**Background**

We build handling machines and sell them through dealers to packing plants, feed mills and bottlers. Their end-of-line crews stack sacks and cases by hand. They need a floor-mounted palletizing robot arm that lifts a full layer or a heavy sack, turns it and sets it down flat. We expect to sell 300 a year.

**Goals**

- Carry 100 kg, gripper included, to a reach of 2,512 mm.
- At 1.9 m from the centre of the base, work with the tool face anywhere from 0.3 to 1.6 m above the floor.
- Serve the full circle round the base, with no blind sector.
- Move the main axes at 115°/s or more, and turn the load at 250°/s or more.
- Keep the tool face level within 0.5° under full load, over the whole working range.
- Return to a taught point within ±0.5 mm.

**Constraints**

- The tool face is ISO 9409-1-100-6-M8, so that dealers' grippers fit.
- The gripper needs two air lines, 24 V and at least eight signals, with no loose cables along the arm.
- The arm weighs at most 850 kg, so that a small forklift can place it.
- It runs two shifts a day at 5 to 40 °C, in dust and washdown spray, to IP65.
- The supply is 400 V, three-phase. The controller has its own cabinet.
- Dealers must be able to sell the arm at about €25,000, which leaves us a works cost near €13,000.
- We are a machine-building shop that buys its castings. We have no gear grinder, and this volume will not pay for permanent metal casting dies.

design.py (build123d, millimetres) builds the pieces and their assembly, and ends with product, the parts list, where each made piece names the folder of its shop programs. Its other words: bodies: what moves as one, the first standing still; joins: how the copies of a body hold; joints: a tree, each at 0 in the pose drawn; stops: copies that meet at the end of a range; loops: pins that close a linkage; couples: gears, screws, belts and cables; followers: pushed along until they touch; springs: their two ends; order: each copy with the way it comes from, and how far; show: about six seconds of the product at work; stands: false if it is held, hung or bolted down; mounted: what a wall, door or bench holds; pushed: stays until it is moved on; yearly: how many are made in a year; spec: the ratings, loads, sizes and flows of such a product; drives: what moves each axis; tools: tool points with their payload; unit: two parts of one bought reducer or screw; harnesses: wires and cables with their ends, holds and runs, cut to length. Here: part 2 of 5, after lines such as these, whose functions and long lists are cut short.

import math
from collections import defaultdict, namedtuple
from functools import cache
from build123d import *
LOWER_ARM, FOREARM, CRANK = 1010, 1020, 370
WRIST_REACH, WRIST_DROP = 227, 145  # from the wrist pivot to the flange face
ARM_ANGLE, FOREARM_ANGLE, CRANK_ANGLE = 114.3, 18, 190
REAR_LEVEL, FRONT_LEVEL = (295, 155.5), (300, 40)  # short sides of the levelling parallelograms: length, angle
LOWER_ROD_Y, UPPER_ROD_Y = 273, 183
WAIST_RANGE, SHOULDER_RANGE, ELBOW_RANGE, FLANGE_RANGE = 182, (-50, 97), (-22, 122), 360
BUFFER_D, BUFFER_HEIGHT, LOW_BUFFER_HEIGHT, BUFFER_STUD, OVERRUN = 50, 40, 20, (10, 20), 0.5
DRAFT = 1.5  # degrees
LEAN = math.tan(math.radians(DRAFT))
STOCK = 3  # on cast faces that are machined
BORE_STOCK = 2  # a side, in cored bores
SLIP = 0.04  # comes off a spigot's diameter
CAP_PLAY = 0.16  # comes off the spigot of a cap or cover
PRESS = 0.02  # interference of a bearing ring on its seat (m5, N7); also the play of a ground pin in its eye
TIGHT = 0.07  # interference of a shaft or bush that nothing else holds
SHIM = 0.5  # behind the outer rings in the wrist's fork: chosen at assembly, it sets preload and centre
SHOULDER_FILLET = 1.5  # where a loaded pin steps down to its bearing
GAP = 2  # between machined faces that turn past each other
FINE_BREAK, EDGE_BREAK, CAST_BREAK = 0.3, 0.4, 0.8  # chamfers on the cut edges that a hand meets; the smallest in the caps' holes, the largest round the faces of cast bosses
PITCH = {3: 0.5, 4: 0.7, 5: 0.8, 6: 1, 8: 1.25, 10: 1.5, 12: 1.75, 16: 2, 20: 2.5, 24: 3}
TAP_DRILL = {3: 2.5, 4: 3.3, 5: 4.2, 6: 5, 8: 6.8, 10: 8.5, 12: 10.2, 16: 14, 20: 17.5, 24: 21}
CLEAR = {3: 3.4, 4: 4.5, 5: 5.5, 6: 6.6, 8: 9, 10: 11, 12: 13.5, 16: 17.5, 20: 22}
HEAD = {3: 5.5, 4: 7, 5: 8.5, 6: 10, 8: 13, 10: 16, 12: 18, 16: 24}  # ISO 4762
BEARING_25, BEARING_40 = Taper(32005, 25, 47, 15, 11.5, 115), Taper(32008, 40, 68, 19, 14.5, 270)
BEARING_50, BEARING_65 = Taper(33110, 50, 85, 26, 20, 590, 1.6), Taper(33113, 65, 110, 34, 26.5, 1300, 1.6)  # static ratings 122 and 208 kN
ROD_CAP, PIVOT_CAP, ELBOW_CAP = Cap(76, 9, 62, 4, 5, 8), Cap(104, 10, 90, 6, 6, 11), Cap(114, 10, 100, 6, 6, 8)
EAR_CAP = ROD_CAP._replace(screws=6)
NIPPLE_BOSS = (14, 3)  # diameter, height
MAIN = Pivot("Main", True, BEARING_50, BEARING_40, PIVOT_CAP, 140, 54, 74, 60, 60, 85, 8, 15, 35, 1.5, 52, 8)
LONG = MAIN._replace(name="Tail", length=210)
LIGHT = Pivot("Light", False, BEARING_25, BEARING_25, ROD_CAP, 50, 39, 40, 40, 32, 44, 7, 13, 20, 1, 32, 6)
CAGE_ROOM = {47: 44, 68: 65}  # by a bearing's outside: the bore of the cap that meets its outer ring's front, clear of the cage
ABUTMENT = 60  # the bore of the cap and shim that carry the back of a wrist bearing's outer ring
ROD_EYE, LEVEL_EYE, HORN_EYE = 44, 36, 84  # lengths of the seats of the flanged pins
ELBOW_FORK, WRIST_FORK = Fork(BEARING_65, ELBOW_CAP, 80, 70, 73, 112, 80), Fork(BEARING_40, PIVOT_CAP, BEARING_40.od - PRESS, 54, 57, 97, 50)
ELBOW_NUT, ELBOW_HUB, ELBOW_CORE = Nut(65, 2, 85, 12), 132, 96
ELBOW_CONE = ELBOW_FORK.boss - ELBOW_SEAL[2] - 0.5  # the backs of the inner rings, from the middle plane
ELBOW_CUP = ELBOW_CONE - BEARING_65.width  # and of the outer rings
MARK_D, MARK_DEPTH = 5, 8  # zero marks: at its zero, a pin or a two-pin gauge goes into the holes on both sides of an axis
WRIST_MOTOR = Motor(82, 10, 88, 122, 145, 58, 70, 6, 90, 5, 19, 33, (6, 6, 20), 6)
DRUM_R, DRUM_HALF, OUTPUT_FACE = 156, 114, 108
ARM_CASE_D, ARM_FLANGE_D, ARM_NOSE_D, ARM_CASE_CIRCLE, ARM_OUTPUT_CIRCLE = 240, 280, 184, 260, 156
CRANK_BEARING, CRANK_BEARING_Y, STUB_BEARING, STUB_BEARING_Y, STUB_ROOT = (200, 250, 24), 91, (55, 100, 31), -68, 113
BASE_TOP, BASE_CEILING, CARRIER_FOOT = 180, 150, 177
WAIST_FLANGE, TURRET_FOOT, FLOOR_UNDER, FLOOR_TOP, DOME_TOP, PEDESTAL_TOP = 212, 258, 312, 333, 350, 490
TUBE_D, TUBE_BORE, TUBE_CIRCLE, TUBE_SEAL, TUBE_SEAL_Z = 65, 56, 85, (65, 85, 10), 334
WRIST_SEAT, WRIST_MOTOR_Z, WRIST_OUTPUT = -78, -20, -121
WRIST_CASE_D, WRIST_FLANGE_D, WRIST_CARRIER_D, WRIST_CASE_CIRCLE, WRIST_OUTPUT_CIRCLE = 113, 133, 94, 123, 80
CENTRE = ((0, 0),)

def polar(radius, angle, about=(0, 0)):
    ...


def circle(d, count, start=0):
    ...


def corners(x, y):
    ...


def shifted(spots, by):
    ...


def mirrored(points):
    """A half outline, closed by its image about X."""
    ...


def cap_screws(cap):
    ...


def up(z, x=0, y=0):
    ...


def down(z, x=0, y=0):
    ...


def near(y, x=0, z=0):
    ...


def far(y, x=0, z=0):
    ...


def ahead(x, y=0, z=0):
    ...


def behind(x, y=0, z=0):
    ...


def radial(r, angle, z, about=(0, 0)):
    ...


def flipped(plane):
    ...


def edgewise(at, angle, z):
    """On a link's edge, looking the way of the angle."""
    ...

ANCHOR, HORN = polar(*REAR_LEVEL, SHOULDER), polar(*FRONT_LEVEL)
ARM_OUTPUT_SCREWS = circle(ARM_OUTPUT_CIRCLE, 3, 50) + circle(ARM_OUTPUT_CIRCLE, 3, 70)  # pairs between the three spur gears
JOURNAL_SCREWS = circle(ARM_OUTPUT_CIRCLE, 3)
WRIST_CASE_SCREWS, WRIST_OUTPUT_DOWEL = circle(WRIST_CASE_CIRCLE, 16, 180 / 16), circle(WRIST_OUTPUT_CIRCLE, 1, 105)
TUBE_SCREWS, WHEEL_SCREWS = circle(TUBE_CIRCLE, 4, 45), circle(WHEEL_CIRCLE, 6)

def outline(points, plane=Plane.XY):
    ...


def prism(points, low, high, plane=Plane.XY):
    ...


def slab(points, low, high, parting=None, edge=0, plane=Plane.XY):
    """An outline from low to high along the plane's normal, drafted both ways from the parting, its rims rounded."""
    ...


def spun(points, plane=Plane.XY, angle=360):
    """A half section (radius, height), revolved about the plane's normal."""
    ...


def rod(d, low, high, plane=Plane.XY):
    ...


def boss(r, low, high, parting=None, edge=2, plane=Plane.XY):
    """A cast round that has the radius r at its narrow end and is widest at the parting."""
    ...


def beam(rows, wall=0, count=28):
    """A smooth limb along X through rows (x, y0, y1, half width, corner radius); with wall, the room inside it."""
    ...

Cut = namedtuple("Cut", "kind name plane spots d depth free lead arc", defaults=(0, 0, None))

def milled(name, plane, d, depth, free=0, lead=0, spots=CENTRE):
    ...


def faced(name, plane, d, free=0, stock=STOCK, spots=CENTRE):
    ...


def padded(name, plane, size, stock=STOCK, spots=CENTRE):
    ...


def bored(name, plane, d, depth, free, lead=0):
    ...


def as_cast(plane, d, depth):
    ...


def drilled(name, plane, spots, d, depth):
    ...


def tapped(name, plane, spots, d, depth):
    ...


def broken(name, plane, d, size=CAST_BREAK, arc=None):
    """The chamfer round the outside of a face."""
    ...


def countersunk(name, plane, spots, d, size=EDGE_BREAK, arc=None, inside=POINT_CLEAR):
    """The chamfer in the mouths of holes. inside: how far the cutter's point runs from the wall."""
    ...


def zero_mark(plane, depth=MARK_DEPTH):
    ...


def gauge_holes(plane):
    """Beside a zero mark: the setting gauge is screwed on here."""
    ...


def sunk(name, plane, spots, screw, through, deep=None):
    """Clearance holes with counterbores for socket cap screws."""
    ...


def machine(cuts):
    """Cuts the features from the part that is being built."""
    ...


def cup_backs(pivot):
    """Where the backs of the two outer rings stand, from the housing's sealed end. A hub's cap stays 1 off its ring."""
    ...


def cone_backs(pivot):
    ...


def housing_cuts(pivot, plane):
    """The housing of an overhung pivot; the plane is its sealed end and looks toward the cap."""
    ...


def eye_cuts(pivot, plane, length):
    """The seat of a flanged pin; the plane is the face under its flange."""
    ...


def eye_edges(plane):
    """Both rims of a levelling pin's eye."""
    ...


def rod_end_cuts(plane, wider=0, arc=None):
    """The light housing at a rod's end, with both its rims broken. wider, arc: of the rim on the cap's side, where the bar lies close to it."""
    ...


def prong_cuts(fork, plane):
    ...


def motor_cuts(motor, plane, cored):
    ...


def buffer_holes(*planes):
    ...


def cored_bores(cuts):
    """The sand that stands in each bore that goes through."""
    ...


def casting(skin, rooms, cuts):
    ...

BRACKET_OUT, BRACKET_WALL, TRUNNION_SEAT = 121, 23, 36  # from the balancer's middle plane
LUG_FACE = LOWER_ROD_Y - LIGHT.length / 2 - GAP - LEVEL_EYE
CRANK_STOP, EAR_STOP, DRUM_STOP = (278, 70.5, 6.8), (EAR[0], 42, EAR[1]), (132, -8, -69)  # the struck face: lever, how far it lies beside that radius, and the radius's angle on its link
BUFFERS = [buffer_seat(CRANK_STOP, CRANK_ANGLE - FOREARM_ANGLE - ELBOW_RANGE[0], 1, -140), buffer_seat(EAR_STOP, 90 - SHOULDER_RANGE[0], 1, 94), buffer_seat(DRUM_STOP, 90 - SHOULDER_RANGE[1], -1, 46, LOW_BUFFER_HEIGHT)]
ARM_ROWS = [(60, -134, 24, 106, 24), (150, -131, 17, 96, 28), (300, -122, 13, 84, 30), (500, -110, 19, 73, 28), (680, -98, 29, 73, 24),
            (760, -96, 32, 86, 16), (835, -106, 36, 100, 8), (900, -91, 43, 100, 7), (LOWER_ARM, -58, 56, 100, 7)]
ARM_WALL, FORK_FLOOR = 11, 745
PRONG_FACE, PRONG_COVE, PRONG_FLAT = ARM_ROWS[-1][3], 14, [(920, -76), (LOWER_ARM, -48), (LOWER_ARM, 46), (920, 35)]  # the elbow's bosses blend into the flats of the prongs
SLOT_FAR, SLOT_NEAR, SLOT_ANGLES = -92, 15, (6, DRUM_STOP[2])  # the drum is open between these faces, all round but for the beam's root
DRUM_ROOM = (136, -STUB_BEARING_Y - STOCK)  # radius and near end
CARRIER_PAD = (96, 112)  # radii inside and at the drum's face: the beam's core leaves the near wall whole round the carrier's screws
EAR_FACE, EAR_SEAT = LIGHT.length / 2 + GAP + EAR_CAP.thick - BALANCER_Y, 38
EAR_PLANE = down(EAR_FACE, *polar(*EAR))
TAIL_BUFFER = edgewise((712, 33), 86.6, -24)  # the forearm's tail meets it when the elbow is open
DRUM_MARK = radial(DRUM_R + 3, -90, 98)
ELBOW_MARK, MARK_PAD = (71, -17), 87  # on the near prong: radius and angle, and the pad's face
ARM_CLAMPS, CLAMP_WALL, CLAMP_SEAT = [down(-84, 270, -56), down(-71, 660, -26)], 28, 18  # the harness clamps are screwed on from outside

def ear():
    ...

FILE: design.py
@cache
def lower_arm_skin():
    with BuildPart() as skin:
        add(boss(DRUM_R - 3, -DRUM_HALF - STOCK, DRUM_HALF + STOCK, 0, 6))
        add(beam(ARM_ROWS))
        fillet(skin.edges(Select.NEW), 18)
        top = ELBOW_FORK.outside + STOCK
        add(spun([(0, -top), (58, -top), (63, -101), (66, 0), (63, 101), (58, top), (0, top)], up(0, LOWER_ARM)))
        for plane in (up(0, LOWER_ARM), down(0, LOWER_ARM)):
            cove = spun([(56, PRONG_FACE - 6), (82, PRONG_FACE - 6), (82, PRONG_FACE - 0.5), (63, PRONG_FACE + 0.5, PRONG_COVE), (57, top - 1), (56, top - 1)], plane)
            add(cove & prism(PRONG_FLAT, -top, top))
        add([ear(), boss(BUFFER_D / 2 + 1, -8, 0, edge=1, plane=TAIL_BUFFER)])
        add(slab([(u, v - DRUM_R + 3, 3) for u, v in corners(15, 6)], 88, 108, edge=2))  # zero marks
        add(slab([(ELBOW_MARK[0] - 4 + u, v, 4) for u, v in corners(14, 19)], ELBOW_FORK.inside + 0.5, MARK_PAD, edge=2, plane=up(0, LOWER_ARM).rotated((0, 0, ELBOW_MARK[1]))))
    return skin.part


def lower_arm_rooms():
    (rear, front), cored = SLOT_ANGLES, CRANK_BEARING[1] / 2 - STOCK
    with BuildPart() as slot:
        extrude(outline([(0, 0), polar(250, rear), *(polar(250, a) for a in (60, 120, 180, 240)), polar(250, front)], up(SLOT_FAR)), SLOT_NEAR - SLOT_FAR)
        end = Plane((0, 0, 0), (*polar(1, front + 90), 0), (*polar(1, front), 0))
        add(prism([(1, SLOT_FAR - 1), (1, SLOT_NEAR + 1), (-46, SLOT_NEAR + 1), (-46, SLOT_FAR - 1)], 100, 260, end)
            - prism([(0.5, SLOT_FAR - 0.5, 46), (0.5, SLOT_NEAR + 0.5, 46), (-60, SLOT_NEAR + 0.5), (-60, SLOT_FAR - 0.5)], 90, 270, end), mode=Mode.SUBTRACT)
        add(rod(2 * DRUM_R + 8, -120, 120), mode=Mode.INTERSECT)
        add(spun([(0, -DRUM_HALF - STOCK - 1), (cored, -DRUM_HALF - STOCK - 1), (cored, SLOT_FAR), (DRUM_ROOM[0], SLOT_FAR), (*DRUM_ROOM, 14), (0, DRUM_ROOM[1])]))
        lever, beside, _ = DRUM_STOP
        pad = prism([(lever - 24, beside, 3), (lever + 21, beside), (lever, 60), (lever - 24, 50)], -BUFFERS[2].origin.Y - 26, 26 - BUFFERS[2].origin.Y, Plane.XY.rotated((0, 0, front)))
        add([ear(), pad], mode=Mode.SUBTRACT)
    gap = mirrored([(LOWER_ARM + 75, ELBOW_FORK.inside), (FORK_FLOOR + 55, ELBOW_FORK.inside, 60), (FORK_FLOOR, 40, 40)])
    wall = spun([(0, DRUM_ROOM[1]), (CARRIER_PAD[0], DRUM_ROOM[1], 6), (CARRIER_PAD[1], DRUM_HALF), (0, DRUM_HALF)])
    return [slot.part, beam(ARM_ROWS[:5] + [(790, -88, 26, 66, 24)], ARM_WALL, 16) - [pad, wall, *clamp_bosses([*ARM_CLAMPS, TAIL_BUFFER.offset(-4)])], prism(gap, -115, 115, near(0)), *cored_bores(LOWER_ARM_CUTS)]


def clamp_bosses(planes):
    return [spun([(0, -CLAMP_WALL), (10, -CLAMP_WALL, 1), (13, 0), (0, 0)], plane) for plane in planes]


def clamp_cuts(planes, stock=4):
    return [cut for plane in planes for cut in (faced("clamp screw seat", plane, CLAMP_SEAT, stock=stock), drilled("clamp screw", plane, CENTRE, CLEAR[8], CLAMP_WALL + 1))]


LOWER_ARM_CUTS = [
    faced("drum face", up(DRUM_HALF), 2 * DRUM_R + 4),
    milled("carrier pilot", up(DRUM_HALF), ARM_NOSE_D, DRUM_HALF - OUTPUT_FACE, 0, 1),
    tapped("carrier screws", up(OUTPUT_FACE), ARM_OUTPUT_SCREWS, 16, 28),
    *prong_cuts(ELBOW_FORK, up(ELBOW_FORK.outside, LOWER_ARM)),
    faced("drum face", down(-DRUM_HALF), 2 * DRUM_R + 4, CRANK_BEARING[1] - 2 * STOCK),
    # Both outer rings float, so that the two reducers do not strain each other endwise.
    milled("crank bearing seat", down(-DRUM_HALF), CRANK_BEARING[1] + SLIP, DRUM_HALF + SLOT_FAR + 2, CRANK_BEARING[1] - 2 * STOCK, 1),
    faced("stub bearing face", down(-STUB_BEARING_Y), STUB_BEARING[1] + 10),
    bored("stub bearing seat", down(-STUB_BEARING_Y), STUB_BEARING[1], STUB_BEARING[2] + 1, 0, 0.8),
    faced("ear face", EAR_PLANE, 2 * LIGHT.boss + 8, LIGHT.land - 2 * BORE_STOCK),
    bored("pin seat", EAR_PLANE, LIGHT.land, EAR_SEAT + 1, LIGHT.land - 2 * BORE_STOCK, 0.8),
    tapped("pin screws", EAR_PLANE, cap_screws(EAR_CAP), EAR_CAP.screw, 16),
    drilled("zero mark", up(MARK_PAD, *polar(*ELBOW_MARK, (LOWER_ARM, 0))), CENTRE, MARK_D, MARK_PAD - ELBOW_FORK.inside + 1),
    *prong_cuts(ELBOW_FORK, down(-ELBOW_FORK.outside, LOWER_ARM)),
    *clamp_cuts(ARM_CLAMPS)]
LOWER_ARM_HOLES = [zero_mark(DRUM_MARK), gauge_holes(DRUM_MARK), gauge_holes(up(MARK_PAD, *polar(ELBOW_MARK[0] + 3, ELBOW_MARK[1], (LOWER_ARM, 0))).rotated((0, 0, ELBOW_MARK[1]))), *buffer_holes(TAIL_BUFFER)]


def make_lower_arm():
    return casting(lower_arm_skin(), lower_arm_rooms(), LOWER_ARM_CUTS + LOWER_ARM_HOLES)


# ---------------------------------------------------------------- crank
CRANK_FACE, CRANK_HUB, JOURNAL_SEAT = 232, (104, -88, -35), 82  # hub: radius, far face, near face
CRANK_PIVOT, HUB_CORE, HUB_BORE = down(CRANK_FACE, CRANK), STUB_ROOT - 2 * STOCK, 70
CRANK_SIDE = [(0, -70), (68, -70), (122, -5, 25), (225, -6, 200), (290, -15, 90), (345, -42), (CRANK + 10, 0), (CRANK + 10, 45), (312, 108, 8), (245, 100, 100), (0, 90)]
CRANK_PLAN = [(CRANK + 20, CRANK_FACE - 3), (257, CRANK_FACE - 3, 14), (170, SLOT_NEAR - 7, 40), (92, SLOT_NEAR - 7, 30), (20, -40), (20, -85), (125, -85, 40), (226, -52, 70), (309, 152, 30), (CRANK + 20, 152)]
CRANK_BUFFER = edgewise((228, -7), -101.5, 36)  # it meets the lower arm's back when the elbow is shut
CRANK_WEB = Plane((212.5, 0, 116.5), (-89, 0, -225), (-225, 0, 89))  # the face that crosses from the hub to the near side
CRANK_CORES = [(86, -32, 5), (134, -32, 25), (183, -22, 25), (217, 21, 28), (300, 187, 30)]  # holes in the web's neutral plane even out its walls: place and floor


@cache
def crank_skin():
    with BuildPart() as skin:
        extrude(outline(CRANK_SIDE, up(-100)), 350)
        add(slab(CRANK_PLAN, -130, 60, 0, plane=near(0)), mode=Mode.INTERSECT)
        add(spun([(126, -90), (138, -71, 6), (260, -69), (260, -90)]), mode=Mode.SUBTRACT)  # it passes over the arm's ear
        add(spun([(0, -8), (BUFFER_D / 2 + 4, -8), (BUFFER_D / 2 + 1, 0), (0, 0)], CRANK_BUFFER))
        add(spun([(0, 0), (BUFFER_D / 2 + 2, 0), (BUFFER_D / 2 + 12, 10), (0, 10)], CRANK_BUFFER), mode=Mode.SUBTRACT)
        add(boss(CRANK_HUB[0], CRANK_HUB[1] - STOCK, CRANK_HUB[2], edge=3))
        add(boss(MAIN.boss, -STOCK, MAIN.length + STOCK, plane=CRANK_PIVOT))
    return skin.part


def crank_rooms():
    return [slab([(-108, 6, 12), (42, 8, 12), (42, 83, 12), (-108, 86, 12)], -18, 12, edge=8, plane=CRANK_WEB if CRANK_WEB.y_dir.Y > 0 else CRANK_WEB.shift_origin((212.5, 92, 116.5))),
            *(boss(12, floor, 110, 110, 6, far(0, x, z)) for x, z, floor in CRANK_CORES), *cored_bores(CRANK_CUTS)]


CRANK_CUTS = [
    faced("hub face", down(CRANK_HUB[1]), 2 * CRANK_HUB[0] + 6, HUB_CORE), as_cast(down(CRANK_HUB[1]), HUB_CORE, HUB_BORE + 6),
    milled("journal pilot", down(CRANK_HUB[1]), ARM_NOSE_D, -CRANK_HUB[1] - JOURNAL_SEAT, HUB_CORE, 0.8),
    milled("stub bore", down(-JOURNAL_SEAT), STUB_ROOT, HUB_BORE, HUB_CORE, 1),
    tapped("journal screws", down(-JOURNAL_SEAT), JOURNAL_SCREWS, 8, 16),
    tapped("carrier screws", down(-JOURNAL_SEAT), ARM_OUTPUT_SCREWS, 16, 33),
    *housing_cuts(MAIN, CRANK_PIVOT), broken("cap face", CRANK_PIVOT.offset(MAIN.length), 2 * MAIN.boss), broken("seal face", flipped(CRANK_PIVOT), 2 * MAIN.boss)]
CRANK_HOLES = buffer_holes(CRANK_BUFFER)


def make_crank():
    return casting(crank_skin(), crank_rooms(), CRANK_CUTS + CRANK_HOLES)


# ---------------------------------------------------------------- push rod: two channels side by side, which share a wall
ROD_WALL, ROD_MIDDLE, ROD_PARTING, TAIL_FACE = 15, (175, 202), 189, 158  # outer flanges, and both faces of the middle one
LOW_CHANNEL, HIGH_CHANNEL = (182, 274), (118, 196)
LOW_SIDE = [(3, 50), (116, 138, 14), (395, 134, 8), (408, 79, 8), (250, 70, 260), (110, 0, 100), (30, -36)]
HIGH_SIDE = [(186, 36, 8), (170, 122, 12), (430, 119, 300), (955, 86, 40), (LOWER_ARM, 42), (LOWER_ARM - 25, -44), (880, 23, 170), (300, 64, 300)]
LOW_EYE, HIGH_EYE = up(CRANK_FACE + GAP + ROD_EYE), up(TAIL_FACE + GAP + ROD_EYE, LOWER_ARM)
ROD_PLUG = radial(MAIN.boss + 2, -82, 258)
# The low pockets run out shallow toward the eye, so that the joggled neck is solid behind them
LOW_POCKETS = ([(62, -40), (104, -20), (104, 22), (62, 4)], [(114, -20), (397, 40), (388, 119), (220, 121), (114, 30)])
HIGH_POCKET = [(197, 10), (944, -40), (944, 70), (430, 104), (190, 107)]
LOW_RIBS, HIGH_RIBS = ((285, 80),), ((335, 68), (800, 38))  # along the rod, and where the rib's edge stands


@cache
def push_rod_skin():
    with BuildPart() as skin:
        add(slab(LOW_SIDE, *LOW_CHANNEL, ROD_PARTING, 4))
        add(slab(HIGH_SIDE, *HIGH_CHANNEL, ROD_PARTING, 4))
        add(boss(MAIN.boss - 1, ROD_PARTING, LOW_EYE.origin.Z + STOCK, ROD_PARTING))
        add(boss(MAIN.boss - 1, TAIL_FACE + GAP - STOCK, HIGH_EYE.origin.Z + STOCK, ROD_PARTING, plane=up(0, LOWER_ARM)))
        add(boss(10, -6, 0, edge=1, plane=ROD_PLUG))
    return skin.part


def push_rod_rooms():
    eye = CRANK_FACE + GAP

    def slope(rise):  # the low channel narrows to its eye, clear of the crank
        return prism([(-62, 180), (168 + 4 * rise, 180), (168 + 4 * rise, ROD_MIDDLE[1] - 1, 10), (92 + rise, eye + 2 + rise), (-62, eye + 2 + rise)], -142, 62, near(0))

    with BuildPart() as low:
        for pocket in LOW_POCKETS:
            add(slab([(*p, 7) for p in pocket], ROD_MIDDLE[1], LOW_CHANNEL[1] - ROD_WALL, edge=6))
        add(slope(ROD_WALL - 4), mode=Mode.SUBTRACT)
        for x, y in LOW_RIBS:
            add(prism([(x - 4, y, 3), (x + 4, y, 3), (x + 5, 140), (x - 5, 140)], *LOW_CHANNEL), mode=Mode.SUBTRACT)
    with BuildPart() as high:
        add(slab([(*p, 12) for p in HIGH_POCKET], HIGH_CHANNEL[0] + ROD_WALL, ROD_MIDDLE[0], edge=10))
        for x, y in HIGH_RIBS:
            add(prism([(x - 4, y, 3), (x + 4, y, 3), (x + 5, 140), (x - 5, 140)], *HIGH_CHANNEL), mode=Mode.SUBTRACT)
    tail = rod(2 * MAIN.boss + 12, HIGH_CHANNEL[0] - 1, TAIL_FACE + GAP - STOCK, up(0, LOWER_ARM))
    return [slope(0) - rod(2 * MAIN.boss - 4, eye - STOCK, 260), *low.solids(), high.part, tail, *cored_bores(PUSH_ROD_CUTS)]


PUSH_ROD_CUTS = [*eye_cuts(MAIN, LOW_EYE, ROD_EYE), *eye_cuts(MAIN, HIGH_EYE, ROD_EYE), broken("flange face", LOW_EYE, 2 * MAIN.boss - 2), broken("flange face", HIGH_EYE, 2 * MAIN.boss - 1),
                 tapped("clamp hole", up(LOW_CHANNEL[1], 277, 121), CENTRE, 6, 12), tapped("clamp hole", up(HIGH_CHANNEL[1], 822, 80), CENTRE, 6, 12)]
PUSH_ROD_HOLES = [tapped("grease plug", ROD_PLUG, CENTRE, 10, 16)]


def make_push_rod():
    return casting(push_rod_skin(), push_rod_rooms(), PUSH_ROD_CUTS + PUSH_ROD_HOLES)


# ---------------------------------------------------------------- forearm
FOREARM_ROWS = [(-335, 22, 122, 62, 7), (-170, 22, 124, 62, 7), (-90, 4, 124, 62, 7), (0, -30, 122, 62, 8), (90, -20, 118, 62, 9), (170, 8, 114, 62, 10), (250, 22, 110, 61, 11),
                (380, 22, 104, 59, 12), (600, 10, 90, 56, 12), (820, -7, 72, 51, 12), (915, -19, 63, 49, 12), (975, -33, 56, 49, 12), (FOREARM, -45, 46, 50, 12)]
FOREARM_WALL, ELBOW_DRUM, TIP_DRUM = 9, 88, 49
BEAK = [(-345, 130), (-331, 126), (-288, 62, 30), (-262, 48, 40), (-172, 28, 12), (-135, 42, 40), (-84, 2), (-84, -20), (-345, -20)]
TAIL = polar(CRANK, CRANK_ANGLE - FOREARM_ANGLE)
TAIL_SIDE = [(-372, 103), (-322, 98, 40), (-250, 114, 40), (-90, 110), (-70, 12), (-130, 28, 40), (-180, 26, 40), (-255, 19, 60), (-305, 16, 40), (-372, 3)]
TAIL_WIDTH, TAIL_COLLAR = (TAIL_FACE - LONG.length + 1, 52), 58  # the tail carries its boss at full diameter as far as the cap
TAIL_COVE = 10  # the overhung boss blends into the tail's near flank
TAIL_PIVOT, TAIL_PLUG = down(TAIL_FACE, *TAIL), radial(LONG.boss + 2, 0, HIGH_CHANNEL[0] - 11, TAIL)  # the plug's head passes beside the push rod's cast channel
TOP_BOSSES = [far(136, -241, 42), far(136, -180, 42), far(99, 608, 38)]
SIDE_BOSS = up(72, 958, 38)
FOREARM_CLAMPS = [down(-59, 260, 66), down(-49, 830, 30)]
DIP_STOP = (-215, 84, -98)  # the middle of the face of the lug that meets the triangle's buffer when the forearm is at the foot of its range


@cache
def forearm_skin():
    with BuildPart() as skin:
        add(beam(FOREARM_ROWS, count=40))
        add([slab(BEAK, *sorted((0, z)), z) for z in (-70, 70)], mode=Mode.SUBTRACT)
        add(slab(TAIL_SIDE, *TAIL_WIDTH, 0, 5))
        low, high, collar = TAIL_FACE - LONG.length - STOCK, TAIL_FACE + STOCK, TAIL_WIDTH[1] + 1
        add(spun([(0, low), (LONG.boss, low, 2), (TAIL_COLLAR + 1, 0), (TAIL_COLLAR, collar, 2), (LONG.boss + 1.8, collar + 8), (LONG.boss, high, 2), (0, high)], up(0, *TAIL)))
        flank, rim = TAIL_WIDTH[1], TAIL_COLLAR + TAIL_COVE
        cove = spun([(0, -8), (rim, -8), (rim, 0), (TAIL_COLLAR, 0, TAIL_COVE), (LONG.boss + 1, 16), (0, 16)], up(flank, *TAIL))
        add(cove & slab(TAIL_SIDE, 0, flank + 20, 0))
        add(boss(10, -6, 0, edge=1, plane=TAIL_PLUG))
        half = ELBOW_FORK.boss + STOCK
        add(spun([(0, -half), (72, -half), (ELBOW_DRUM - 2, -60, 6), (ELBOW_DRUM, 0), (ELBOW_DRUM - 2, 60, 6), (72, half), (0, half)]))
        add(boss(TIP_DRUM, -WRIST_FORK.boss - STOCK, WRIST_FORK.boss + STOCK, 0, 4, up(0, FOREARM)))
        for plane in TOP_BOSSES:
            add(spun([(0, -16), (13, -16), (9, 0, 2), (0, 0)], plane))
        add(spun([(0, -28), (10, -28), (7, 0, 1), (0, 0)], SIDE_BOSS))
        x, y, z = DIP_STOP
        add(slab([(x + u, y - 18 + v, 6) for u, v in corners(32, 19)], z - BUFFER_D / 2 - 2, TAIL_WIDTH[0] + 1, TAIL_WIDTH[0] + 1, 3))
    return skin.part


SLOT_BACK, SLOT_FRONT = -40, 116  # the forearm is open under the elbow between these: the tail's floor runs into the hub, and the harness passes ahead of it
ELBOW_SLOT, TIP_SLOT, PIN_GAP, PIN_BOSS = 32, 34, 14, 38  # half the slots under the elbow and in the tip, half the gap between the wrist pins, and the radius of their bosses
TIP_OPENING, TAIL_ROOM = 925, 36  # where the tip's slot begins, with a round end, and half the room in the tail
TIP_ROOM_ROWS = [(915, -19, 58, 45, 12), (960, -28, 53, 42, 12)]  # roof and sides thicken toward the tip's slot

def forearm_rooms():  # the harness goes in ahead of the elbow's hub and comes out between the wrist pins
    pin_bosses = [spun([(0, PIN_GAP), (PIN_BOSS - 2, PIN_GAP, 8), (PIN_BOSS + 4, TIP_SLOT + 1), (0, TIP_SLOT + 1)], plane) for plane in (up(0, FOREARM), down(0, FOREARM))]
    hub = spun([(0, -ELBOW_FORK.boss), *((ELBOW_HUB / 2 + LEAN * abs(z), z) for z in (-ELBOW_FORK.boss, 0, ELBOW_FORK.boss)), (0, ELBOW_FORK.boss)])
    tip = slab([(895, 0, 8), (940, -17, 40), (975, -25, 8), (FOREARM + 60, -40, 8), (FOREARM + 60, 75, 8), (895, 75, 8)], -TIP_SLOT, TIP_SLOT, edge=4)
    round_end = prism(mirrored([(TIP_OPENING, TIP_SLOT, TIP_SLOT - 1), (FOREARM + 70, TIP_SLOT)]), -80, 50, near(0))
    return [beam([(70, 0, 119, 62, 9), *FOREARM_ROWS[5:10], *TIP_ROOM_ROWS], FOREARM_WALL, 20) - clamp_bosses(FOREARM_CLAMPS),
            slab([(-278, 108, 10), (-255, 66, 20), (-172, 48, 30), (-130, 58, 30), (-80, 46, 20), (-20, 58, 10), (-20, 106, 10)], -TAIL_ROOM, TAIL_ROOM, 0, 8) - hub,
            slab([(-284, 36, 10), (-180, 43, 12), (-100, 47, 12), (-100, 86, 12), (-262, 86, 14)], -30, 30, 0, 8),
            slab([(SLOT_BACK, 102, 20), (SLOT_BACK, -92, 12), (SLOT_FRONT, -92, 12), (SLOT_FRONT, 102, 20)], -ELBOW_SLOT, ELBOW_SLOT, 0, 8) - hub,
            (tip & round_end) - pin_bosses, *cored_bores(FOREARM_CUTS)]


ELBOW_FACES, TIP_FACES, TIP_CORE = (down(-ELBOW_FORK.boss), up(ELBOW_FORK.boss)), (down(-WRIST_FORK.boss, FOREARM), up(WRIST_FORK.boss, FOREARM)), BEARING_40.bore - 2 * BORE_STOCK
FOREARM_CUTS = [*[cut for face in ELBOW_FACES for cut in (faced("boss face", face, 164, ELBOW_CORE), milled("bearing and seal seat", face, BEARING_65.od - 2 * PRESS, ELBOW_FORK.boss - ELBOW_CUP, ELBOW_CORE, 0.8))],
                as_cast(ELBOW_FACES[0], ELBOW_CORE, 2 * ELBOW_FORK.boss + STOCK), *[faced("boss face", face, 104, TIP_CORE) for face in TIP_FACES],
                bored("pin seat", TIP_FACES[0], BEARING_40.bore, 2 * WRIST_FORK.boss + STOCK + 0.5, TIP_CORE, 0.8), milled("lead-in", TIP_FACES[1], BEARING_40.bore, 1, TIP_CORE, 0.8),
                *housing_cuts(LONG, TAIL_PIVOT), drilled("zero mark", up(ELBOW_FORK.boss, *polar(ELBOW_MARK[0], ELBOW_MARK[1] + 90)), CENTRE, MARK_D, MARK_DEPTH),
                broken("seal face", flipped(TAIL_PIVOT), 2 * LONG.boss), broken("cap face", TAIL_PIVOT.offset(LONG.length), 2 * LONG.boss + 0.5, EDGE_BREAK),
                *clamp_cuts(FOREARM_CLAMPS), tapped("clamp hole", SIDE_BOSS, CENTRE, 8, 14), countersunk("clamp hole", SIDE_BOSS, CENTRE, 8)]
FOREARM_HOLES = [*[tapped("clamp hole", plane, CENTRE, 6, 10) for plane in TOP_BOSSES], tapped("grease plug", TAIL_PLUG, CENTRE, 10, 22)]


def make_forearm():
    return casting(forearm_skin(), forearm_rooms(), FOREARM_CUTS + FOREARM_HOLES)


# ---------------------------------------------------------------- wrist housing: upright, about its pivot
BOWL = [(81, -104), (96, -45), (106, 30), (107, 125)]  # radius, height
BOWL_WALL, BOWL_FLOOR, PRONG_OUT = 9, -58, 86
PRONG = [(0, 46), (135, 20, 30), (175, -8), (215, -8), (215, -103), (163, -103, 10), (95, -60, 160), (0, -48)]
FORK_WEB = [(114, -70, 3), (158, -98), (176, -98), (176, -86), (158, -86), (119, -62, 3)]  # it ties the prongs together along their lower edges
PRONG_RELIEF = (65, 33)  # the forearm's side boss ends here at the foot of its range
BOWL_RIM = [(-130, -20), (-70, -8, 120), (0, 28, 60), (50, 58, 60), (78, 96), (130, 96), (130, 140), (-130, 140)]  # across, height
HORN_SIDE = [(170, 20), (166, 86, 10), (139, 120, 12), (202, 208), (264, 200), (292, 100, 40), (280, 20)]
HORN_POCKET = [(178, 94, 7), (154, 121, 7), (190, 171, 7), (215, 140, 12), (262, 140, 7), (274, 94, 7)]
CREASE = ((128, 26), (215, -86))  # where the prongs run into the bowl
SKIRT_NOTCH = [(184, -110), (198, -86, 14), (262, -94, 80), (300, -110)]
HORN_PLANE = near(UPPER_ROD_Y - LIGHT.length / 2 - GAP - HORN_EYE, *HORN)
WRIST_PLATE_Y, WRIST_PLATE_SCREWS = -104, ((165, -12), (224, -24))
WRIST_PLUG_PLANE, WRIST_PLUGS = far(82, WRIST_REACH, -66), circle(46, 2)  # grease in and out, between the reducer's screws
WRIST_CLAMP_SUNK = 22
WRIST_CLAMP = far(PRONG_OUT - WRIST_CLAMP_SUNK, 104, 2)


@cache
def wrist_housing_skin():
    axis = up(0, WRIST_REACH)
    with BuildPart() as skin:
        add(spun([(0, BOWL[0][1]), (*BOWL[0], 3), (*BOWL[1], 300), (*BOWL[2], 300), BOWL[3], (0, BOWL[3][1])], axis))
        add(prism(BOWL_RIM, 100, 350, ahead(0)), mode=Mode.SUBTRACT)
        add(prism([(100, 62), (172, 62), (172, 140), (100, 140)], -120, 120, near(0)), mode=Mode.SUBTRACT)
        add(slab([(60, -38, 10), (175, -38, 10), (175, 150, 10), (60, 150, 10)], -WRIST_FORK.inside - 1, WRIST_FORK.inside + 1, edge=8, plane=near(0)), mode=Mode.SUBTRACT)
        for side, plane in ((1, near(0)), (-1, far(0))):
            add(slab(PRONG, *sorted((side * (WRIST_FORK.inside + 0.5), side * PRONG_OUT)), side * (WRIST_FORK.inside + 6), 4, near(0)))
            add(spun([(0, WRIST_FORK.inside), (57, WRIST_FORK.inside, 2), (56.2, PRONG_OUT - 1, 4), (52, WRIST_FORK.outside + STOCK), (0, WRIST_FORK.outside + STOCK)], plane))
            cove = spun([(50, PRONG_OUT - 3), (76, PRONG_OUT - 3), (76, PRONG_OUT - 0.5), (56.5, PRONG_OUT + 0.5, PRONG_COVE), (51.5, WRIST_FORK.outside + 2), (50, WRIST_FORK.outside + 2)], plane)
            add(cove & prism([(5, 39), (80, 24), (80, -52), (5, -42)], -110, 110, near(0)))
        add(prism(FORK_WEB, -WRIST_FORK.inside - 6, WRIST_FORK.inside + 6, near(0)))
        add(boss(14, -SIDE_BOSS.origin.Z - 3, SIDE_BOSS.origin.Z + 3, plane=near(0, *PRONG_RELIEF)), mode=Mode.SUBTRACT)
        for spot in WRIST_PLATE_SCREWS:
            add(boss(10, -26, STOCK, -26, plane=near(WRIST_PLATE_Y, *spot)))
        add(spun([(0, WRIST_MOTOR_Z + STOCK), (56, WRIST_MOTOR_Z + STOCK), (67, BOWL_FLOOR, 4), (BOWL[1][0] - BOWL_WALL - 3, BOWL_FLOOR, 6), (BOWL[2][0] - BOWL_WALL, 30), (BOWL[3][0] - BOWL_WALL, 130), (0, 130)], axis), mode=Mode.SUBTRACT)
        add(clamp_bosses([WRIST_CLAMP]))
        add(slab(HORN_SIDE, -102, -73, -78, 4, near(0)))
        add(slab(HORN_POCKET, -90, -60, edge=5, plane=near(0)), mode=Mode.SUBTRACT)
        add(boss(LIGHT.boss - 1, -HORN_EYE - STOCK, STOCK, -4, plane=HORN_PLANE))
        add(prism(SKIRT_NOTCH, -120, 120, near(0)), mode=Mode.SUBTRACT)
        line = slab([*shifted(CREASE, (-2, 0)), *shifted(CREASE[::-1], (2, 0))], PRONG_OUT - 1, 100, 100, plane=near(0))
        add(line - spun([(0, BOWL[0][1]), *((r - 1.5, z) for r, z in BOWL), (0, BOWL[3][1])], axis) - rod(22, 0, 30, far(WRIST_PLATE_Y, *WRIST_PLATE_SCREWS[0])), mode=Mode.SUBTRACT)
    return skin.part


def wrist_housing_rooms():
    return [spun([(0, -110), (73, -110), (72, WRIST_SEAT - STOCK), (53, WRIST_SEAT - STOCK), (51, -53, 4), (24, -50, 4), (23, 0), (0, 0)], up(0, WRIST_REACH)), *cored_bores(WRIST_HOUSING_CUTS)]


WRIST_HOUSING_CUTS = [
    *prong_cuts(WRIST_FORK, near(-WRIST_FORK.outside)), *eye_cuts(LIGHT, HORN_PLANE, HORN_EYE), *prong_cuts(WRIST_FORK, far(WRIST_FORK.outside)),
    faced("plate seats", near(WRIST_PLATE_Y), 26, spots=WRIST_PLATE_SCREWS), tapped("plate screws", near(WRIST_PLATE_Y), WRIST_PLATE_SCREWS, 6, 10),
    *clamp_cuts([WRIST_CLAMP], WRIST_CLAMP_SUNK), countersunk("clamp screw seat", WRIST_CLAMP.offset(WRIST_CLAMP_SUNK), CENTRE, CLAMP_SEAT),
    *[broken("cap face", plane, WRIST_FORK.cap.d + 2) for plane in (near(-WRIST_FORK.outside), far(WRIST_FORK.outside))],
    broken("flange face", HORN_PLANE, 2 * LIGHT.boss + 2, EDGE_BREAK), broken("eye face", flipped(HORN_PLANE.offset(-HORN_EYE)), 2 * LIGHT.boss - 2),
    faced("plug seats", WRIST_PLUG_PLANE, 18, stock=10, spots=WRIST_PLUGS), drilled("grease ways", WRIST_PLUG_PLANE, WRIST_PLUGS, 6, 42), tapped("grease plugs", WRIST_PLUG_PLANE, WRIST_PLUGS, 10, 11),
    faced("reducer face", down(WRIST_SEAT, WRIST_REACH), WRIST_FLANGE_D + 4, 104),
    milled("reducer pilot", down(WRIST_SEAT, WRIST_REACH), WRIST_CASE_D, 11, 104, 1),
    tapped("reducer screws", down(WRIST_SEAT, WRIST_REACH), WRIST_CASE_SCREWS, 5, 14),
    padded("motor face", up(WRIST_MOTOR_Z, WRIST_REACH), (116, 88)), *motor_cuts(WRIST_MOTOR, up(WRIST_MOTOR_Z, WRIST_REACH), 46)]


def make_wrist_housing():
    return casting(wrist_housing_skin(), wrist_housing_rooms(), WRIST_HOUSING_CUTS)


# ---------------------------------------------------------------- triangle: about the elbow
TRIANGLE_MID = -(LUG_FACE + LEVEL_EYE / 2)
TRIANGLE_PIVOT = down(-138)
REAR_EYE, FRONT_EYE = up(-LUG_FACE, *polar(*REAR_LEVEL)), down(-LUG_FACE - LEVEL_EYE, *HORN)
TRIANGLE_SIDE = [polar(52, -55), (156, 62, 300), polar(37, -50, HORN), polar(33, 98, HORN), polar(33, 98, polar(*REAR_LEVEL)), polar(35, 246, polar(*REAR_LEVEL)), polar(50, 250)]
TRIANGLE_POCKETS = ([(68, 2), (142, 69), (62, 178), (8, 170), (8, 68), (46, 50)], [(150, 78), (208, 146), (186, 196), (74, 180)],
                    [(-4, 68), (-4, 168), (-105, 153), (-135, 30), (-68, -2), (-50, 48)], [(-146, 35), (-116, 151), (-226, 135), (-230, 82)])
TRIANGLE_RIM, TRIANGLE_WEB = 32, 8
# An arm from the hub, between fork and upper rod, carries the buffer for the foot of axis 3. The buffer's block counts as the forearm lies when its lug meets that buffer
DIPPED = Plane.XY.rotated((0, 0, -ELBOW_RANGE[1] - OVERRUN))
DIP_SEAT, DIP_BLOCK, DIP_ARM_FACES = (DIP_STOP[0], DIP_STOP[1] + LOW_BUFFER_HEIGHT), (54, 32), (-162, -130)
DIP_ARM = [(35, 5, 6), (72, 68, 40), (165, 103, 30), (216, 83, 6), (247, 132, 6), (215, 152, 6), (150, 165, 80), (15, 125, 80), (-35, 25, 6)]
DIP_BUFFER = Plane(Location(DIPPED) * Location(edgewise(DIP_SEAT, -90, DIP_STOP[2])) * Rot(0, DRAFT, 0))


@cache
def triangle_skin():
    with BuildPart() as skin:
        add(slab(TRIANGLE_SIDE, TRIANGLE_MID - TRIANGLE_RIM / 2, TRIANGLE_MID + TRIANGLE_RIM / 2, TRIANGLE_MID, 3))
        for pocket in TRIANGLE_POCKETS:
            for side in (-1, 1):
                mouth, floor = TRIANGLE_MID + side * (TRIANGLE_RIM / 2 + 1), TRIANGLE_MID + side * TRIANGLE_WEB / 2
                add(slab([(*p, 7) for p in pocket], min(mouth, floor), max(mouth, floor), mouth, 4), mode=Mode.SUBTRACT)
        add(slab(DIP_ARM, *DIP_ARM_FACES, DIP_ARM_FACES[0], 3) - boss(MAIN.boss + 10, -12, 2, -12, plane=TRIANGLE_PIVOT))
        root = DIP_ARM_FACES[1] - 6
        block = [(DIP_SEAT[0] + u, DIP_SEAT[1] + DIP_BLOCK[1] / 2 + v - LEAN * (DIP_STOP[2] - root), 4) for u, v in corners(DIP_BLOCK[0] / 2, DIP_BLOCK[1] / 2)]
        add(slab(block, root, DIP_STOP[2] + DIP_BLOCK[0] / 2, root, 2, DIPPED))
        add(boss(MAIN.boss, -STOCK, MAIN.length + STOCK, TRIANGLE_PIVOT.origin.Z - TRIANGLE_MID, plane=TRIANGLE_PIVOT))
        add(boss(LIGHT.boss, -LEVEL_EYE - STOCK, STOCK, -LEVEL_EYE / 2, plane=REAR_EYE))
        add(boss(LIGHT.boss, 1 - LEVEL_EYE, STOCK, -LEVEL_EYE / 2, plane=FRONT_EYE))  # its face beside the arm touches nothing, and stays as cast
    return skin.part


def triangle_rooms():
    return cored_bores(TRIANGLE_CUTS)


TRIANGLE_CUTS = [*housing_cuts(MAIN, TRIANGLE_PIVOT), broken("cap face", TRIANGLE_PIVOT.offset(MAIN.length), 2 * MAIN.boss + 2), broken("seal face", flipped(TRIANGLE_PIVOT), 2 * MAIN.boss),
                 *eye_cuts(LIGHT, REAR_EYE, LEVEL_EYE), *eye_edges(REAR_EYE), *(cut for cut in eye_cuts(LIGHT, FRONT_EYE, LEVEL_EYE) + eye_edges(FRONT_EYE) if cut.name != "eye face")]
TRIANGLE_HOLES = buffer_holes(DIP_BUFFER)


def make_triangle():
    return casting(triangle_skin(), triangle_rooms(), TRIANGLE_CUTS + TRIANGLE_HOLES)


# ---------------------------------------------------------------- levelling rods: about their middle planes
LEVEL_BAR = (52, 30)  # deep, wide
LOWER_ROD_BOW = 35  # it passes over the far motor, also while the arm squeezes its buffer
LOWER_ROD_SET = -9  # the bar lies toward the far ends of its eyes, and so passes beside the motor's pad
UPPER_ROD_BOW = 6
LOWER_ROD_PIVOTS = (down(LIGHT.length / 2), down(LIGHT.length / 2, LOWER_ARM))
LOWER_ROD_RIMS = ((30, 310), (-130, 150))  # the chamfers stop short of the bar's fillets
UPPER_ROD_PIVOTS = (up(-LIGHT.length / 2), down(LIGHT.length / 2, FOREARM))


@cache
def level_rod_skin(length, bow, aside=0):
    deep, half = LEVEL_BAR[0] / 2, LEVEL_BAR[1] / 2
    end = [(14, -31, 31, half + (0 if aside else 2), 13), (85, 0.55 * bow - deep - 1, 0.55 * bow + deep + 1, half, 13), (180, bow - deep, bow + deep, half, 13)]
    with BuildPart() as skin:
        add(Pos(0, 0, aside) * beam(end + [(length - x, *rest) for x, *rest in reversed(end)], count=36))
        add([boss(LIGHT.boss, -LIGHT.length / 2 - STOCK, LIGHT.length / 2 + STOCK, aside, 0 if aside else 2, up(0, x).rotated((0, 0, -90))) for x in (0, length)])
        fillet(skin.edges(Select.NEW), 3 if aside else 6)
    return skin.part


LOWER_ROD_CUTS = [cut for plane, arc in zip(LOWER_ROD_PIVOTS, LOWER_ROD_RIMS) for cut in rod_end_cuts(plane, 1, arc)]
UPPER_ROD_CUTS = [cut for plane in UPPER_ROD_PIVOTS for cut in rod_end_cuts(plane)]


def make_lower_level_rod():
    return casting(level_rod_skin(LOWER_ARM, LOWER_ROD_BOW, LOWER_ROD_SET), cored_bores(LOWER_ROD_CUTS), LOWER_ROD_CUTS)


def make_upper_level_rod():
    return casting(level_rod_skin(FOREARM, UPPER_ROD_BOW), cored_bores(UPPER_ROD_CUTS), UPPER_ROD_CUTS)


# ---------------------------------------------------------------- balancer: X runs from the trunnions to the rod's eye
BARREL = [(98, -418), (99, -235), (80, -120), (77, 110), (80, 125), (80, 165)]  # radius, along the axis
BARREL_BORE, BARREL_WALL, BARREL_BOSS = 136, 10, 95
BARREL_FRONT, BARREL_BACK = ahead(BARREL[-1][1]), behind(BARREL[0][1] - 2)
BARREL_SCREWS = circle(148, 8, 22.5)
NEEDLE = (25, 32, 20)  # HK2520
BARREL_LUG, BARREL_PAD = ahead(160, 89), up(0, 141).rotated((-50, 0, 0))
BARREL_FLUTES, FLUTE_ANGLE, FLUTE = (-440, -226), -37, (20, 3.5)  # where each crosses the axis; width and depth
EYE_PIVOT, EYE_SHANK, ROD_THREAD = down(LIGHT.length / 2), behind(-85), 24


@cache
def balancer_barrel_skin():
    with BuildPart() as skin:
        back, front = BARREL[0][1], BARREL[-1][1] + STOCK
        add(spun([(0, back - 5), (56, back - 5), (60, back), (*BARREL[0], 22), (*BARREL[1], 150), (*BARREL[2], 150), (*BARREL[3], 10), (*BARREL[4], 10), (BARREL[5][0], front), (0, front)], ahead(0)))
        add(boss(28, -BARREL_BOSS - STOCK, BARREL_BOSS + STOCK, 0))
        add(slab([(85, 70), (128, 98, 8), (BARREL_LUG.origin.X, 98, 4), (BARREL_LUG.origin.X, 70)], -22, 22, 0, 3))
        add(slab([(-385, -90), (-375, -105, 5), (-345, -105, 5), (-330, -90)], -18, 18, 0, 3))
        loft([outline([(*p, 4) for p in corners(half + 3, half)], BARREL_PAD.offset(r)) for r, half in ((76, 18), (83, 8))])
        core = rod(2 * (BARREL[0][0] - FLUTE[1]), back - 200, 0, ahead(0))
        for x in BARREL_FLUTES:
            halves = [slab(corners(200, FLUTE[0] / 2), *sorted((0, z)), z, plane=up(0, x).rotated((0, 0, FLUTE_ANGLE))) for z in (-105, 105)]
            add(halves[0] + halves[1] - core, mode=Mode.SUBTRACT)
    return skin.part


def balancer_barrel_rooms():
    back, front, wide, hole = BARREL[0][1], BARREL[-1][1] + STOCK + 1, BARREL[0][0] - BARREL_WALL, BEARING_40.od / 2 - STOCK
    return [spun([(0, back - 6), (hole, back - 6), (hole, back + 18), (wide, back + 18, 12), (wide, -237), (BARREL_BORE / 2 + 3, -122), (BARREL_BORE / 2 + 2, 118), (BARREL_BORE / 2 - 2, 128),
                  (BARREL_BORE / 2 - 2, front), (0, front)], ahead(0))]


BALANCER_BARREL_CUTS = [
    faced("cover face", BARREL_FRONT, 166, BARREL_BORE - 4), milled("neck", BARREL_FRONT, BARREL_BORE, 44, BARREL_BORE - 4, 0.8),
    tapped("cover screws", BARREL_FRONT, BARREL_SCREWS, 6, 20), tapped("lug holes", BARREL_LUG, circle(24, 2, 90), 6, 12),
    faced("cap face", BARREL_BACK, 122, BEARING_40.od - 2 * STOCK), milled("cap pilot", BARREL_BACK, BEARING_40.od, 21, BEARING_40.od - 2 * STOCK, 0.8),
    tapped("cap screws", BARREL_BACK, cap_screws(PIVOT_CAP), PIVOT_CAP.screw, 15),
    *[cut for plane in (up(BARREL_BOSS), down(-BARREL_BOSS)) for cut in (
        faced("trunnion face", plane, 64), milled("needle bearing seat", plane, NEEDLE[1] - 0.6, NEEDLE[2] + 0.5),
        bored("needle bearing seat", plane, NEEDLE[1] - 2 * PRESS, NEEDLE[2] + 0.5, NEEDLE[1] - 0.6, 0.5))]]


def make_balancer_barrel():
    return casting(balancer_barrel_skin(), balancer_barrel_rooms(), BALANCER_BARREL_CUTS)


@cache
def balancer_eye_skin():
    with BuildPart() as skin:
        add(boss(LIGHT.boss, -LIGHT.length / 2 - STOCK, LIGHT.length / 2 + STOCK, 0))
        add(slab(mirrored([(-15, 30), (-50, 21, 40), (EYE_SHANK.origin.X - STOCK, 21, 6)]), -20, 20, 0, 5))
    return skin.part


BALANCER_EYE_CUTS = [*rod_end_cuts(EYE_PIVOT), faced("shank face", EYE_SHANK, 64), tapped("rod thread", EYE_SHANK, CENTRE, ROD_THREAD, 42)]


def make_balancer_eye():
    return casting(balancer_eye_skin(), cored_bores(BALANCER_EYE_CUTS), BALANCER_EYE_CUTS)


# ---------------------------------------------------------------- turned pieces
# outside, inside: (diameter, z) or (diameter, z, chamfer), z rising. grooves: (diameter, from, to). threads: (diameter, pitch, tip, end). fillets: (diameter, z, radius) of the corners that are rounded.
Turned = namedtuple("Turned", "outside inside cuts grooves threads fillets", defaults=((), (), (), (), ()))


def half_section(piece):
    """The corners (radius, z) of a turned piece: up the outside, down the inside."""
    inside = piece.inside or [(0, piece.outside[0][1]), (0, piece.outside[-1][1])]
    ring = [(Vector(d / 2, z), c[0] if c else 0) for d, z, *c in [*piece.outside, *reversed(inside)]]
    points = []
    for (before, _), (here, c), (after, _) in zip([ring[-1], *ring], ring, [*ring[1:], ring[0]]):
        points += [here + (other - here).normalized() * c for other in (before, after)] if c else [here]
    return [(round(p.X, 4), round(p.Y, 4)) for p in points]


def fillet_at(piece, corner):
    return next((radius for *other, radius in piece.fillets if math.dist(corner, other) < 0.001), 0)


def turned(piece):
    with BuildPart() as part:
        revolve(outline([(r, z, fillet_at(piece, (2 * r, z))) for r, z in half_section(piece)], Plane.XZ))
        for d, low, high in piece.grooves:
            revolve(outline([(d / 2, low), (d / 2 + 4, low), (d / 2 + 4, high), (d / 2, high)], Plane.XZ), mode=Mode.SUBTRACT)
        if piece.cuts:
            machine(piece.cuts)
    return part.part


def ring(od, bore, length, edge=0.5):
    return Turned([(od, 0, edge), (od, length, edge)], [(bore, 0, 0.5), (bore, length, 0.5)])


def flange_outside(cap):
    return [(cap.d, 0, 0.5), (cap.d, cap.thick, 1), (NIPPLE_BOSS[0], cap.thick), (NIPPLE_BOSS[0], cap.thick + NIPPLE_BOSS[1], 0.5)]


def flange_cuts(cap):
    face, jacks = up(cap.thick), circle(cap.circle, 2, 0 if cap.screws == 4 else 90)
    return [*sunk("screws", face, cap_screws(cap), cap.screw, cap.thick), countersunk("screws", face, cap_screws(cap), HEAD[cap.screw] + 1, FINE_BREAK),
            tapped("jacking holes", face, jacks, cap.screw, cap.thick + 2.5 * PITCH[cap.screw]), countersunk("jacking holes", face, jacks, cap.screw, FINE_BREAK)]


def nipple_thread(cap):
    return tapped("nipple", up(cap.thick + NIPPLE_BOSS[1]), CENTRE, 6, 11)


def closed_cap(cap, bearing, recess):
    top = cap.thick + NIPPLE_BOSS[1]
    return Turned([(bearing.od - CAP_PLAY, -cap.spigot, 0.5), (bearing.od - CAP_PLAY, 0), *flange_outside(cap)],
                  [(recess, -cap.spigot, 0.3), (recess, 4), (0, 4), (0, top)], [nipple_thread(cap), *flange_cuts(cap)])


def cone_seats(pivot):
    return [bearing.bore + (-PRESS if pivot.hub else PRESS) for bearing in (pivot.first, pivot.bearing)]


PIN_TAPER = (30, 12)  # a hub's pin narrows between these distances from its second bearing


def spacer(pivot):
    inner, outer = cup_backs(pivot)
    length, wide, narrow = outer - inner, pivot.first.bore, pivot.bearing.bore
    if not pivot.hub:
        return ring(pivot.bearing.od - 0.2, pivot.bearing.od - 8, length)
    start, end = (length - way + 2 for way in PIN_TAPER)
    return Turned([(wide + 8, 0, 0.5), (wide + 8, start + 2), (narrow + 8, end + 4), (narrow + 8, length, 0.5)], [(wide + 0.2, 0, 0.5), (wide + 0.2, start), (narrow + 0.2, end), (narrow + 0.2, length, 0.5)])


Journal = namedtuple("Journal", "steps relief thread fillets")


def journal(pivot, start, way):
    """Land, bearing seats and nut thread of a pivot whose housing begins at start."""
    inner, outer = (start + way * z for z in cone_backs(pivot))
    (first, second), neck, relief, tip = cone_seats(pivot), outer - way * 4, outer - way * 1, outer + way * (pivot.nut_width + 1.5)
    taper = [(d, outer - way * (pivot.bearing.width + z)) for d, z in zip((first, second), PIN_TAPER) if pivot.hub]
    steps = [(pivot.land - PRESS, inner, 1), (first, inner), *taper, (second, neck, 0.8), (pivot.nut, neck), (pivot.nut, tip, 1)]
    return Journal(steps[::way], (pivot.nut - 1.6 * pivot.pitch, *sorted((neck, relief))), (pivot.nut, pivot.pitch, tip, relief), [(first, inner, SHOULDER_FILLET)] * pivot.hub)


def flanged_pin(pivot, eye, way_d):
    """Grease runs from the nipple through the pin to the bearings."""
    steps, relief, thread, fillets = journal(pivot, -eye - GAP, -1)
    top, tip = pivot.cap.thick + NIPPLE_BOSS[1], steps[0][1]
    ways = [drilled("grease way", up(top), CENTRE, TAP_DRILL[6], 45), drilled("grease way", down(tip), CENTRE, way_d, top - tip - 43)]
    return Turned([*steps, (pivot.land - PRESS, 0), *flange_outside(pivot.cap)], (), [*ways, nipple_thread(pivot.cap), *flange_cuts(pivot.cap)], [relief], [thread], fillets)


GREASE_HOLE = -16  # from the middle plane: here the elbow's grease leaves the shaft, and passes the spacer into the room between both bearings


def elbow_shaft():
    """Z counts from under the flange, so the middle plane lies at minus the fork's half width."""
    middle, top, seat, land = -ELBOW_FORK.outside, ELBOW_CAP.thick + NIPPLE_BOSS[1], BEARING_65.bore - PRESS, ELBOW_FORK.land - PRESS
    stub, nut, shoulder, hole = journal(MAIN, middle + TRIANGLE_PIVOT.origin.Z, -1), 2 * middle - ELBOW_CAP.thick, middle + ELBOW_CONE, middle - GREASE_HOLE
    tip = nut - ELBOW_NUT.nut_width - 2
    return Turned([*stub.steps, (MAIN.land - PRESS, tip), (ELBOW_NUT.nut, tip, 1.3), (ELBOW_NUT.nut, nut + 2), (seat, nut + 4), (seat, shoulder), (land, shoulder, 1.5), (land, 0), *flange_outside(ELBOW_CAP)], (),
                  [drilled("grease way", up(top), CENTRE, TAP_DRILL[10], top - hole + 3), tapped("nipple", up(top), CENTRE, 10, 11),
                   Cut("jig", "grease hole", ahead(seat / 2, 0, hole), CENTRE, 5, seat / 2), *flange_cuts(ELBOW_CAP)],
                  [stub.relief, (ELBOW_NUT.nut - 1.6 * ELBOW_NUT.pitch, nut + 1, nut + 5), (seat - 2, hole - 4, hole + 4)], [stub.thread, (ELBOW_NUT.nut, ELBOW_NUT.pitch, tip, nut + 1)], [*stub.fillets, (seat, shoulder, SHOULDER_FILLET)])


PIVOT_CAP_SHAPE, ROD_CAP_SHAPE = (closed_cap(cap, bearing, CAGE_ROOM[bearing.od]) for cap, bearing in ((PIVOT_CAP, BEARING_40), (ROD_CAP, BEARING_25)))
WRIST_CAP_SHAPE = closed_cap(PIVOT_CAP, BEARING_40, ABUTMENT)
PUSH_ROD_PIN, TAIL_ROD_PIN, LEVEL_PIN, HORN_PIN = flanged_pin(MAIN, ROD_EYE, 16), flanged_pin(LONG, ROD_EYE, 18), flanged_pin(LIGHT, LEVEL_EYE, 8), flanged_pin(LIGHT, HORN_EYE, 10)
MAIN_SPACER, TAIL_SPACER, LIGHT_SPACER = spacer(MAIN), spacer(LONG), spacer(LIGHT)
ELBOW_SHAFT = elbow_shaft()
ELBOW_SPACER = ring(BEARING_65.bore + 10, BEARING_65.bore + 0.2, 2 * ELBOW_CUP)._replace(
    cuts=[Cut("jig", "grease hole", radial(BEARING_65.bore / 2 + 5, angle, ELBOW_CUP + side * GREASE_HOLE), CENTRE, 5, 6) for angle, side in ((0, 1), (180, -1))])  # either way round
ELBOW_RING = Turned([(ELBOW_FORK.land - PRESS, ELBOW_CONE - ELBOW_FORK.outside, 1.5), (ELBOW_FORK.land - PRESS, 0), *flange_outside(ELBOW_CAP)[:2]],
                    [(BEARING_65.bore, ELBOW_CONE - ELBOW_FORK.outside, 0.8), (BEARING_65.bore, ELBOW_CAP.thick, 0.5)], flange_cuts(ELBOW_CAP))
# Two pins carry the wrist, so that the harness crosses on its axis
WRIST_CUP = WRIST_FORK.outside - PIVOT_CAP.spigot - SHIM  # the backs of the outer rings, from the middle plane
PIN_COLLAR = (WRIST_FORK.boss, WRIST_CUP - BEARING_40.width)
WRIST_PIN = Turned([(BEARING_40.bore + TIGHT, PIN_GAP + 0.5, 1), (BEARING_40.bore + TIGHT, PIN_COLLAR[0]), (WRIST_FORK.land, PIN_COLLAR[0], 0.5), (WRIST_FORK.land, PIN_COLLAR[1], 1),
                    (BEARING_40.bore + PRESS, PIN_COLLAR[1]), (BEARING_40.bore + PRESS, 88, 1)], (), [tapped("puller thread", up(88), CENTRE, 16, 24)])
EAR_JOURNAL = journal(LIGHT, EAR_CAP.thick + GAP, 1)
BALANCER_PIN = Turned([(LIGHT.land - PRESS, 1 - EAR_SEAT, 1), (LIGHT.land - PRESS, 0), *flange_outside(EAR_CAP)[:2], (LIGHT.land - PRESS, EAR_CAP.thick), *EAR_JOURNAL.steps], (),
                      flange_cuts(EAR_CAP), [EAR_JOURNAL.relief], [EAR_JOURNAL.thread])
TRUNNION_SHOULDER = BARREL_BOSS + 0.2 - BRACKET_OUT
TRUNNION_PIN = Turned([(NEEDLE[0], TRUNNION_SHOULDER - NEEDLE[2], 1), (NEEDLE[0], TRUNNION_SHOULDER), (TRUNNION_SEAT - SLIP, TRUNNION_SHOULDER, 0.5), (TRUNNION_SEAT - SLIP, 0), *flange_outside(ROD_CAP)], (),
                      [drilled("grease way", up(ROD_CAP.thick + NIPPLE_BOSS[1]), CENTRE, TAP_DRILL[6], 30), drilled("grease way", down(TRUNNION_SHOULDER - NEEDLE[2]), CENTRE, 6, 30),
                       nipple_thread(ROD_CAP), *flange_cuts(ROD_CAP)])
JOURNAL_END, JOURNAL_RING, STUB_RING, JOURNAL_SCREW_SEAT = CRANK_BEARING_Y + CRANK_BEARING[2] + 3, JOURNAL_SEAT + 3.2, JOURNAL_SEAT - 30, OUTPUT_FACE - 8.5
STUB = [(STUB_BEARING[0] + PRESS, STUB_BEARING_Y - STUB_BEARING[2], 1), (STUB_BEARING[0] + PRESS, STUB_BEARING_Y), (65, STUB_BEARING_Y), (65, STUB_BEARING_Y + 3),
        (STUB_ROOT - 8, -CRANK_HUB[2] - 8), (STUB_ROOT - CAP_PLAY, -CRANK_HUB[2]), (STUB_ROOT - CAP_PLAY, JOURNAL_SEAT)]
JOURNAL_COLLAR, JOURNAL_CORE = (210, 0.5 - CRANK_HUB[1]), 70
CRANK_JOURNAL = Turned([*STUB, (ARM_NOSE_D - SLIP, JOURNAL_SEAT, 0.8), (ARM_NOSE_D - SLIP, JOURNAL_COLLAR[1]), (*JOURNAL_COLLAR, 0.5), (JOURNAL_COLLAR[0], CRANK_BEARING_Y, 0.5),
                        (CRANK_BEARING[0] + 2 * PRESS, CRANK_BEARING_Y), (CRANK_BEARING[0] + 2 * PRESS, JOURNAL_END, 1.5)],
                       [(0, STUB[0][1]), (0, OUTPUT_FACE), (ARM_NOSE_D, OUTPUT_FACE), (ARM_NOSE_D, JOURNAL_END, 1)],
                       [drilled("carrier screws", up(OUTPUT_FACE), ARM_OUTPUT_SCREWS, CLEAR[16], OUTPUT_FACE - JOURNAL_SEAT + 0.5), *sunk("screws", up(OUTPUT_FACE), JOURNAL_SCREWS, 8, OUTPUT_FACE - JOURNAL_SEAT)],
                       [(ARM_NOSE_D - 3, JOURNAL_RING - 1.3, JOURNAL_RING + 1.3), (STUB_ROOT - 3, STUB_RING - 1.3, STUB_RING + 1.3)])

TUBE_FLANGE, TUBE_TOP, TUBE_RING_Z = 6, DOME_TOP + 6, 192
LINER_LIP, TUBE_WASHER = (75, 2), (5.3, 15, 1.2)  # the lower liner's lip lies flush in the tube's flange, under the washers of the tube's screws
LINER_SEAT = BASE_CEILING - TUBE_FLANGE + LINER_LIP[1]
CABLE_TUBE = Turned([(100, BASE_CEILING - TUBE_FLANGE, 0.5), (100, BASE_CEILING), (TUBE_D, BASE_CEILING), (TUBE_D, TUBE_TOP, 1.5)],
                    [(LINER_LIP[0] + 1, BASE_CEILING - TUBE_FLANGE, 0.3), (LINER_LIP[0] + 1, LINER_SEAT), (TUBE_BORE, LINER_SEAT, 1.5), (TUBE_BORE, TUBE_TOP, 1.5)],
                    [drilled("screws", down(BASE_CEILING - TUBE_FLANGE), TUBE_SCREWS, CLEAR[5], TUBE_FLANGE + 0.5)], [(TUBE_D - 4.6, TUBE_RING_Z - 2, TUBE_RING_Z + 2)])
# A liner is pressed into each end of the tube; the harness slides on its bell mouth
LINER_BORE, LINER_COLLAR, LINER_MOUTH, LINER_LENGTH = 48, (68, 8), 9, (TUBE_TOP - LINER_SEAT) / 2 - 1
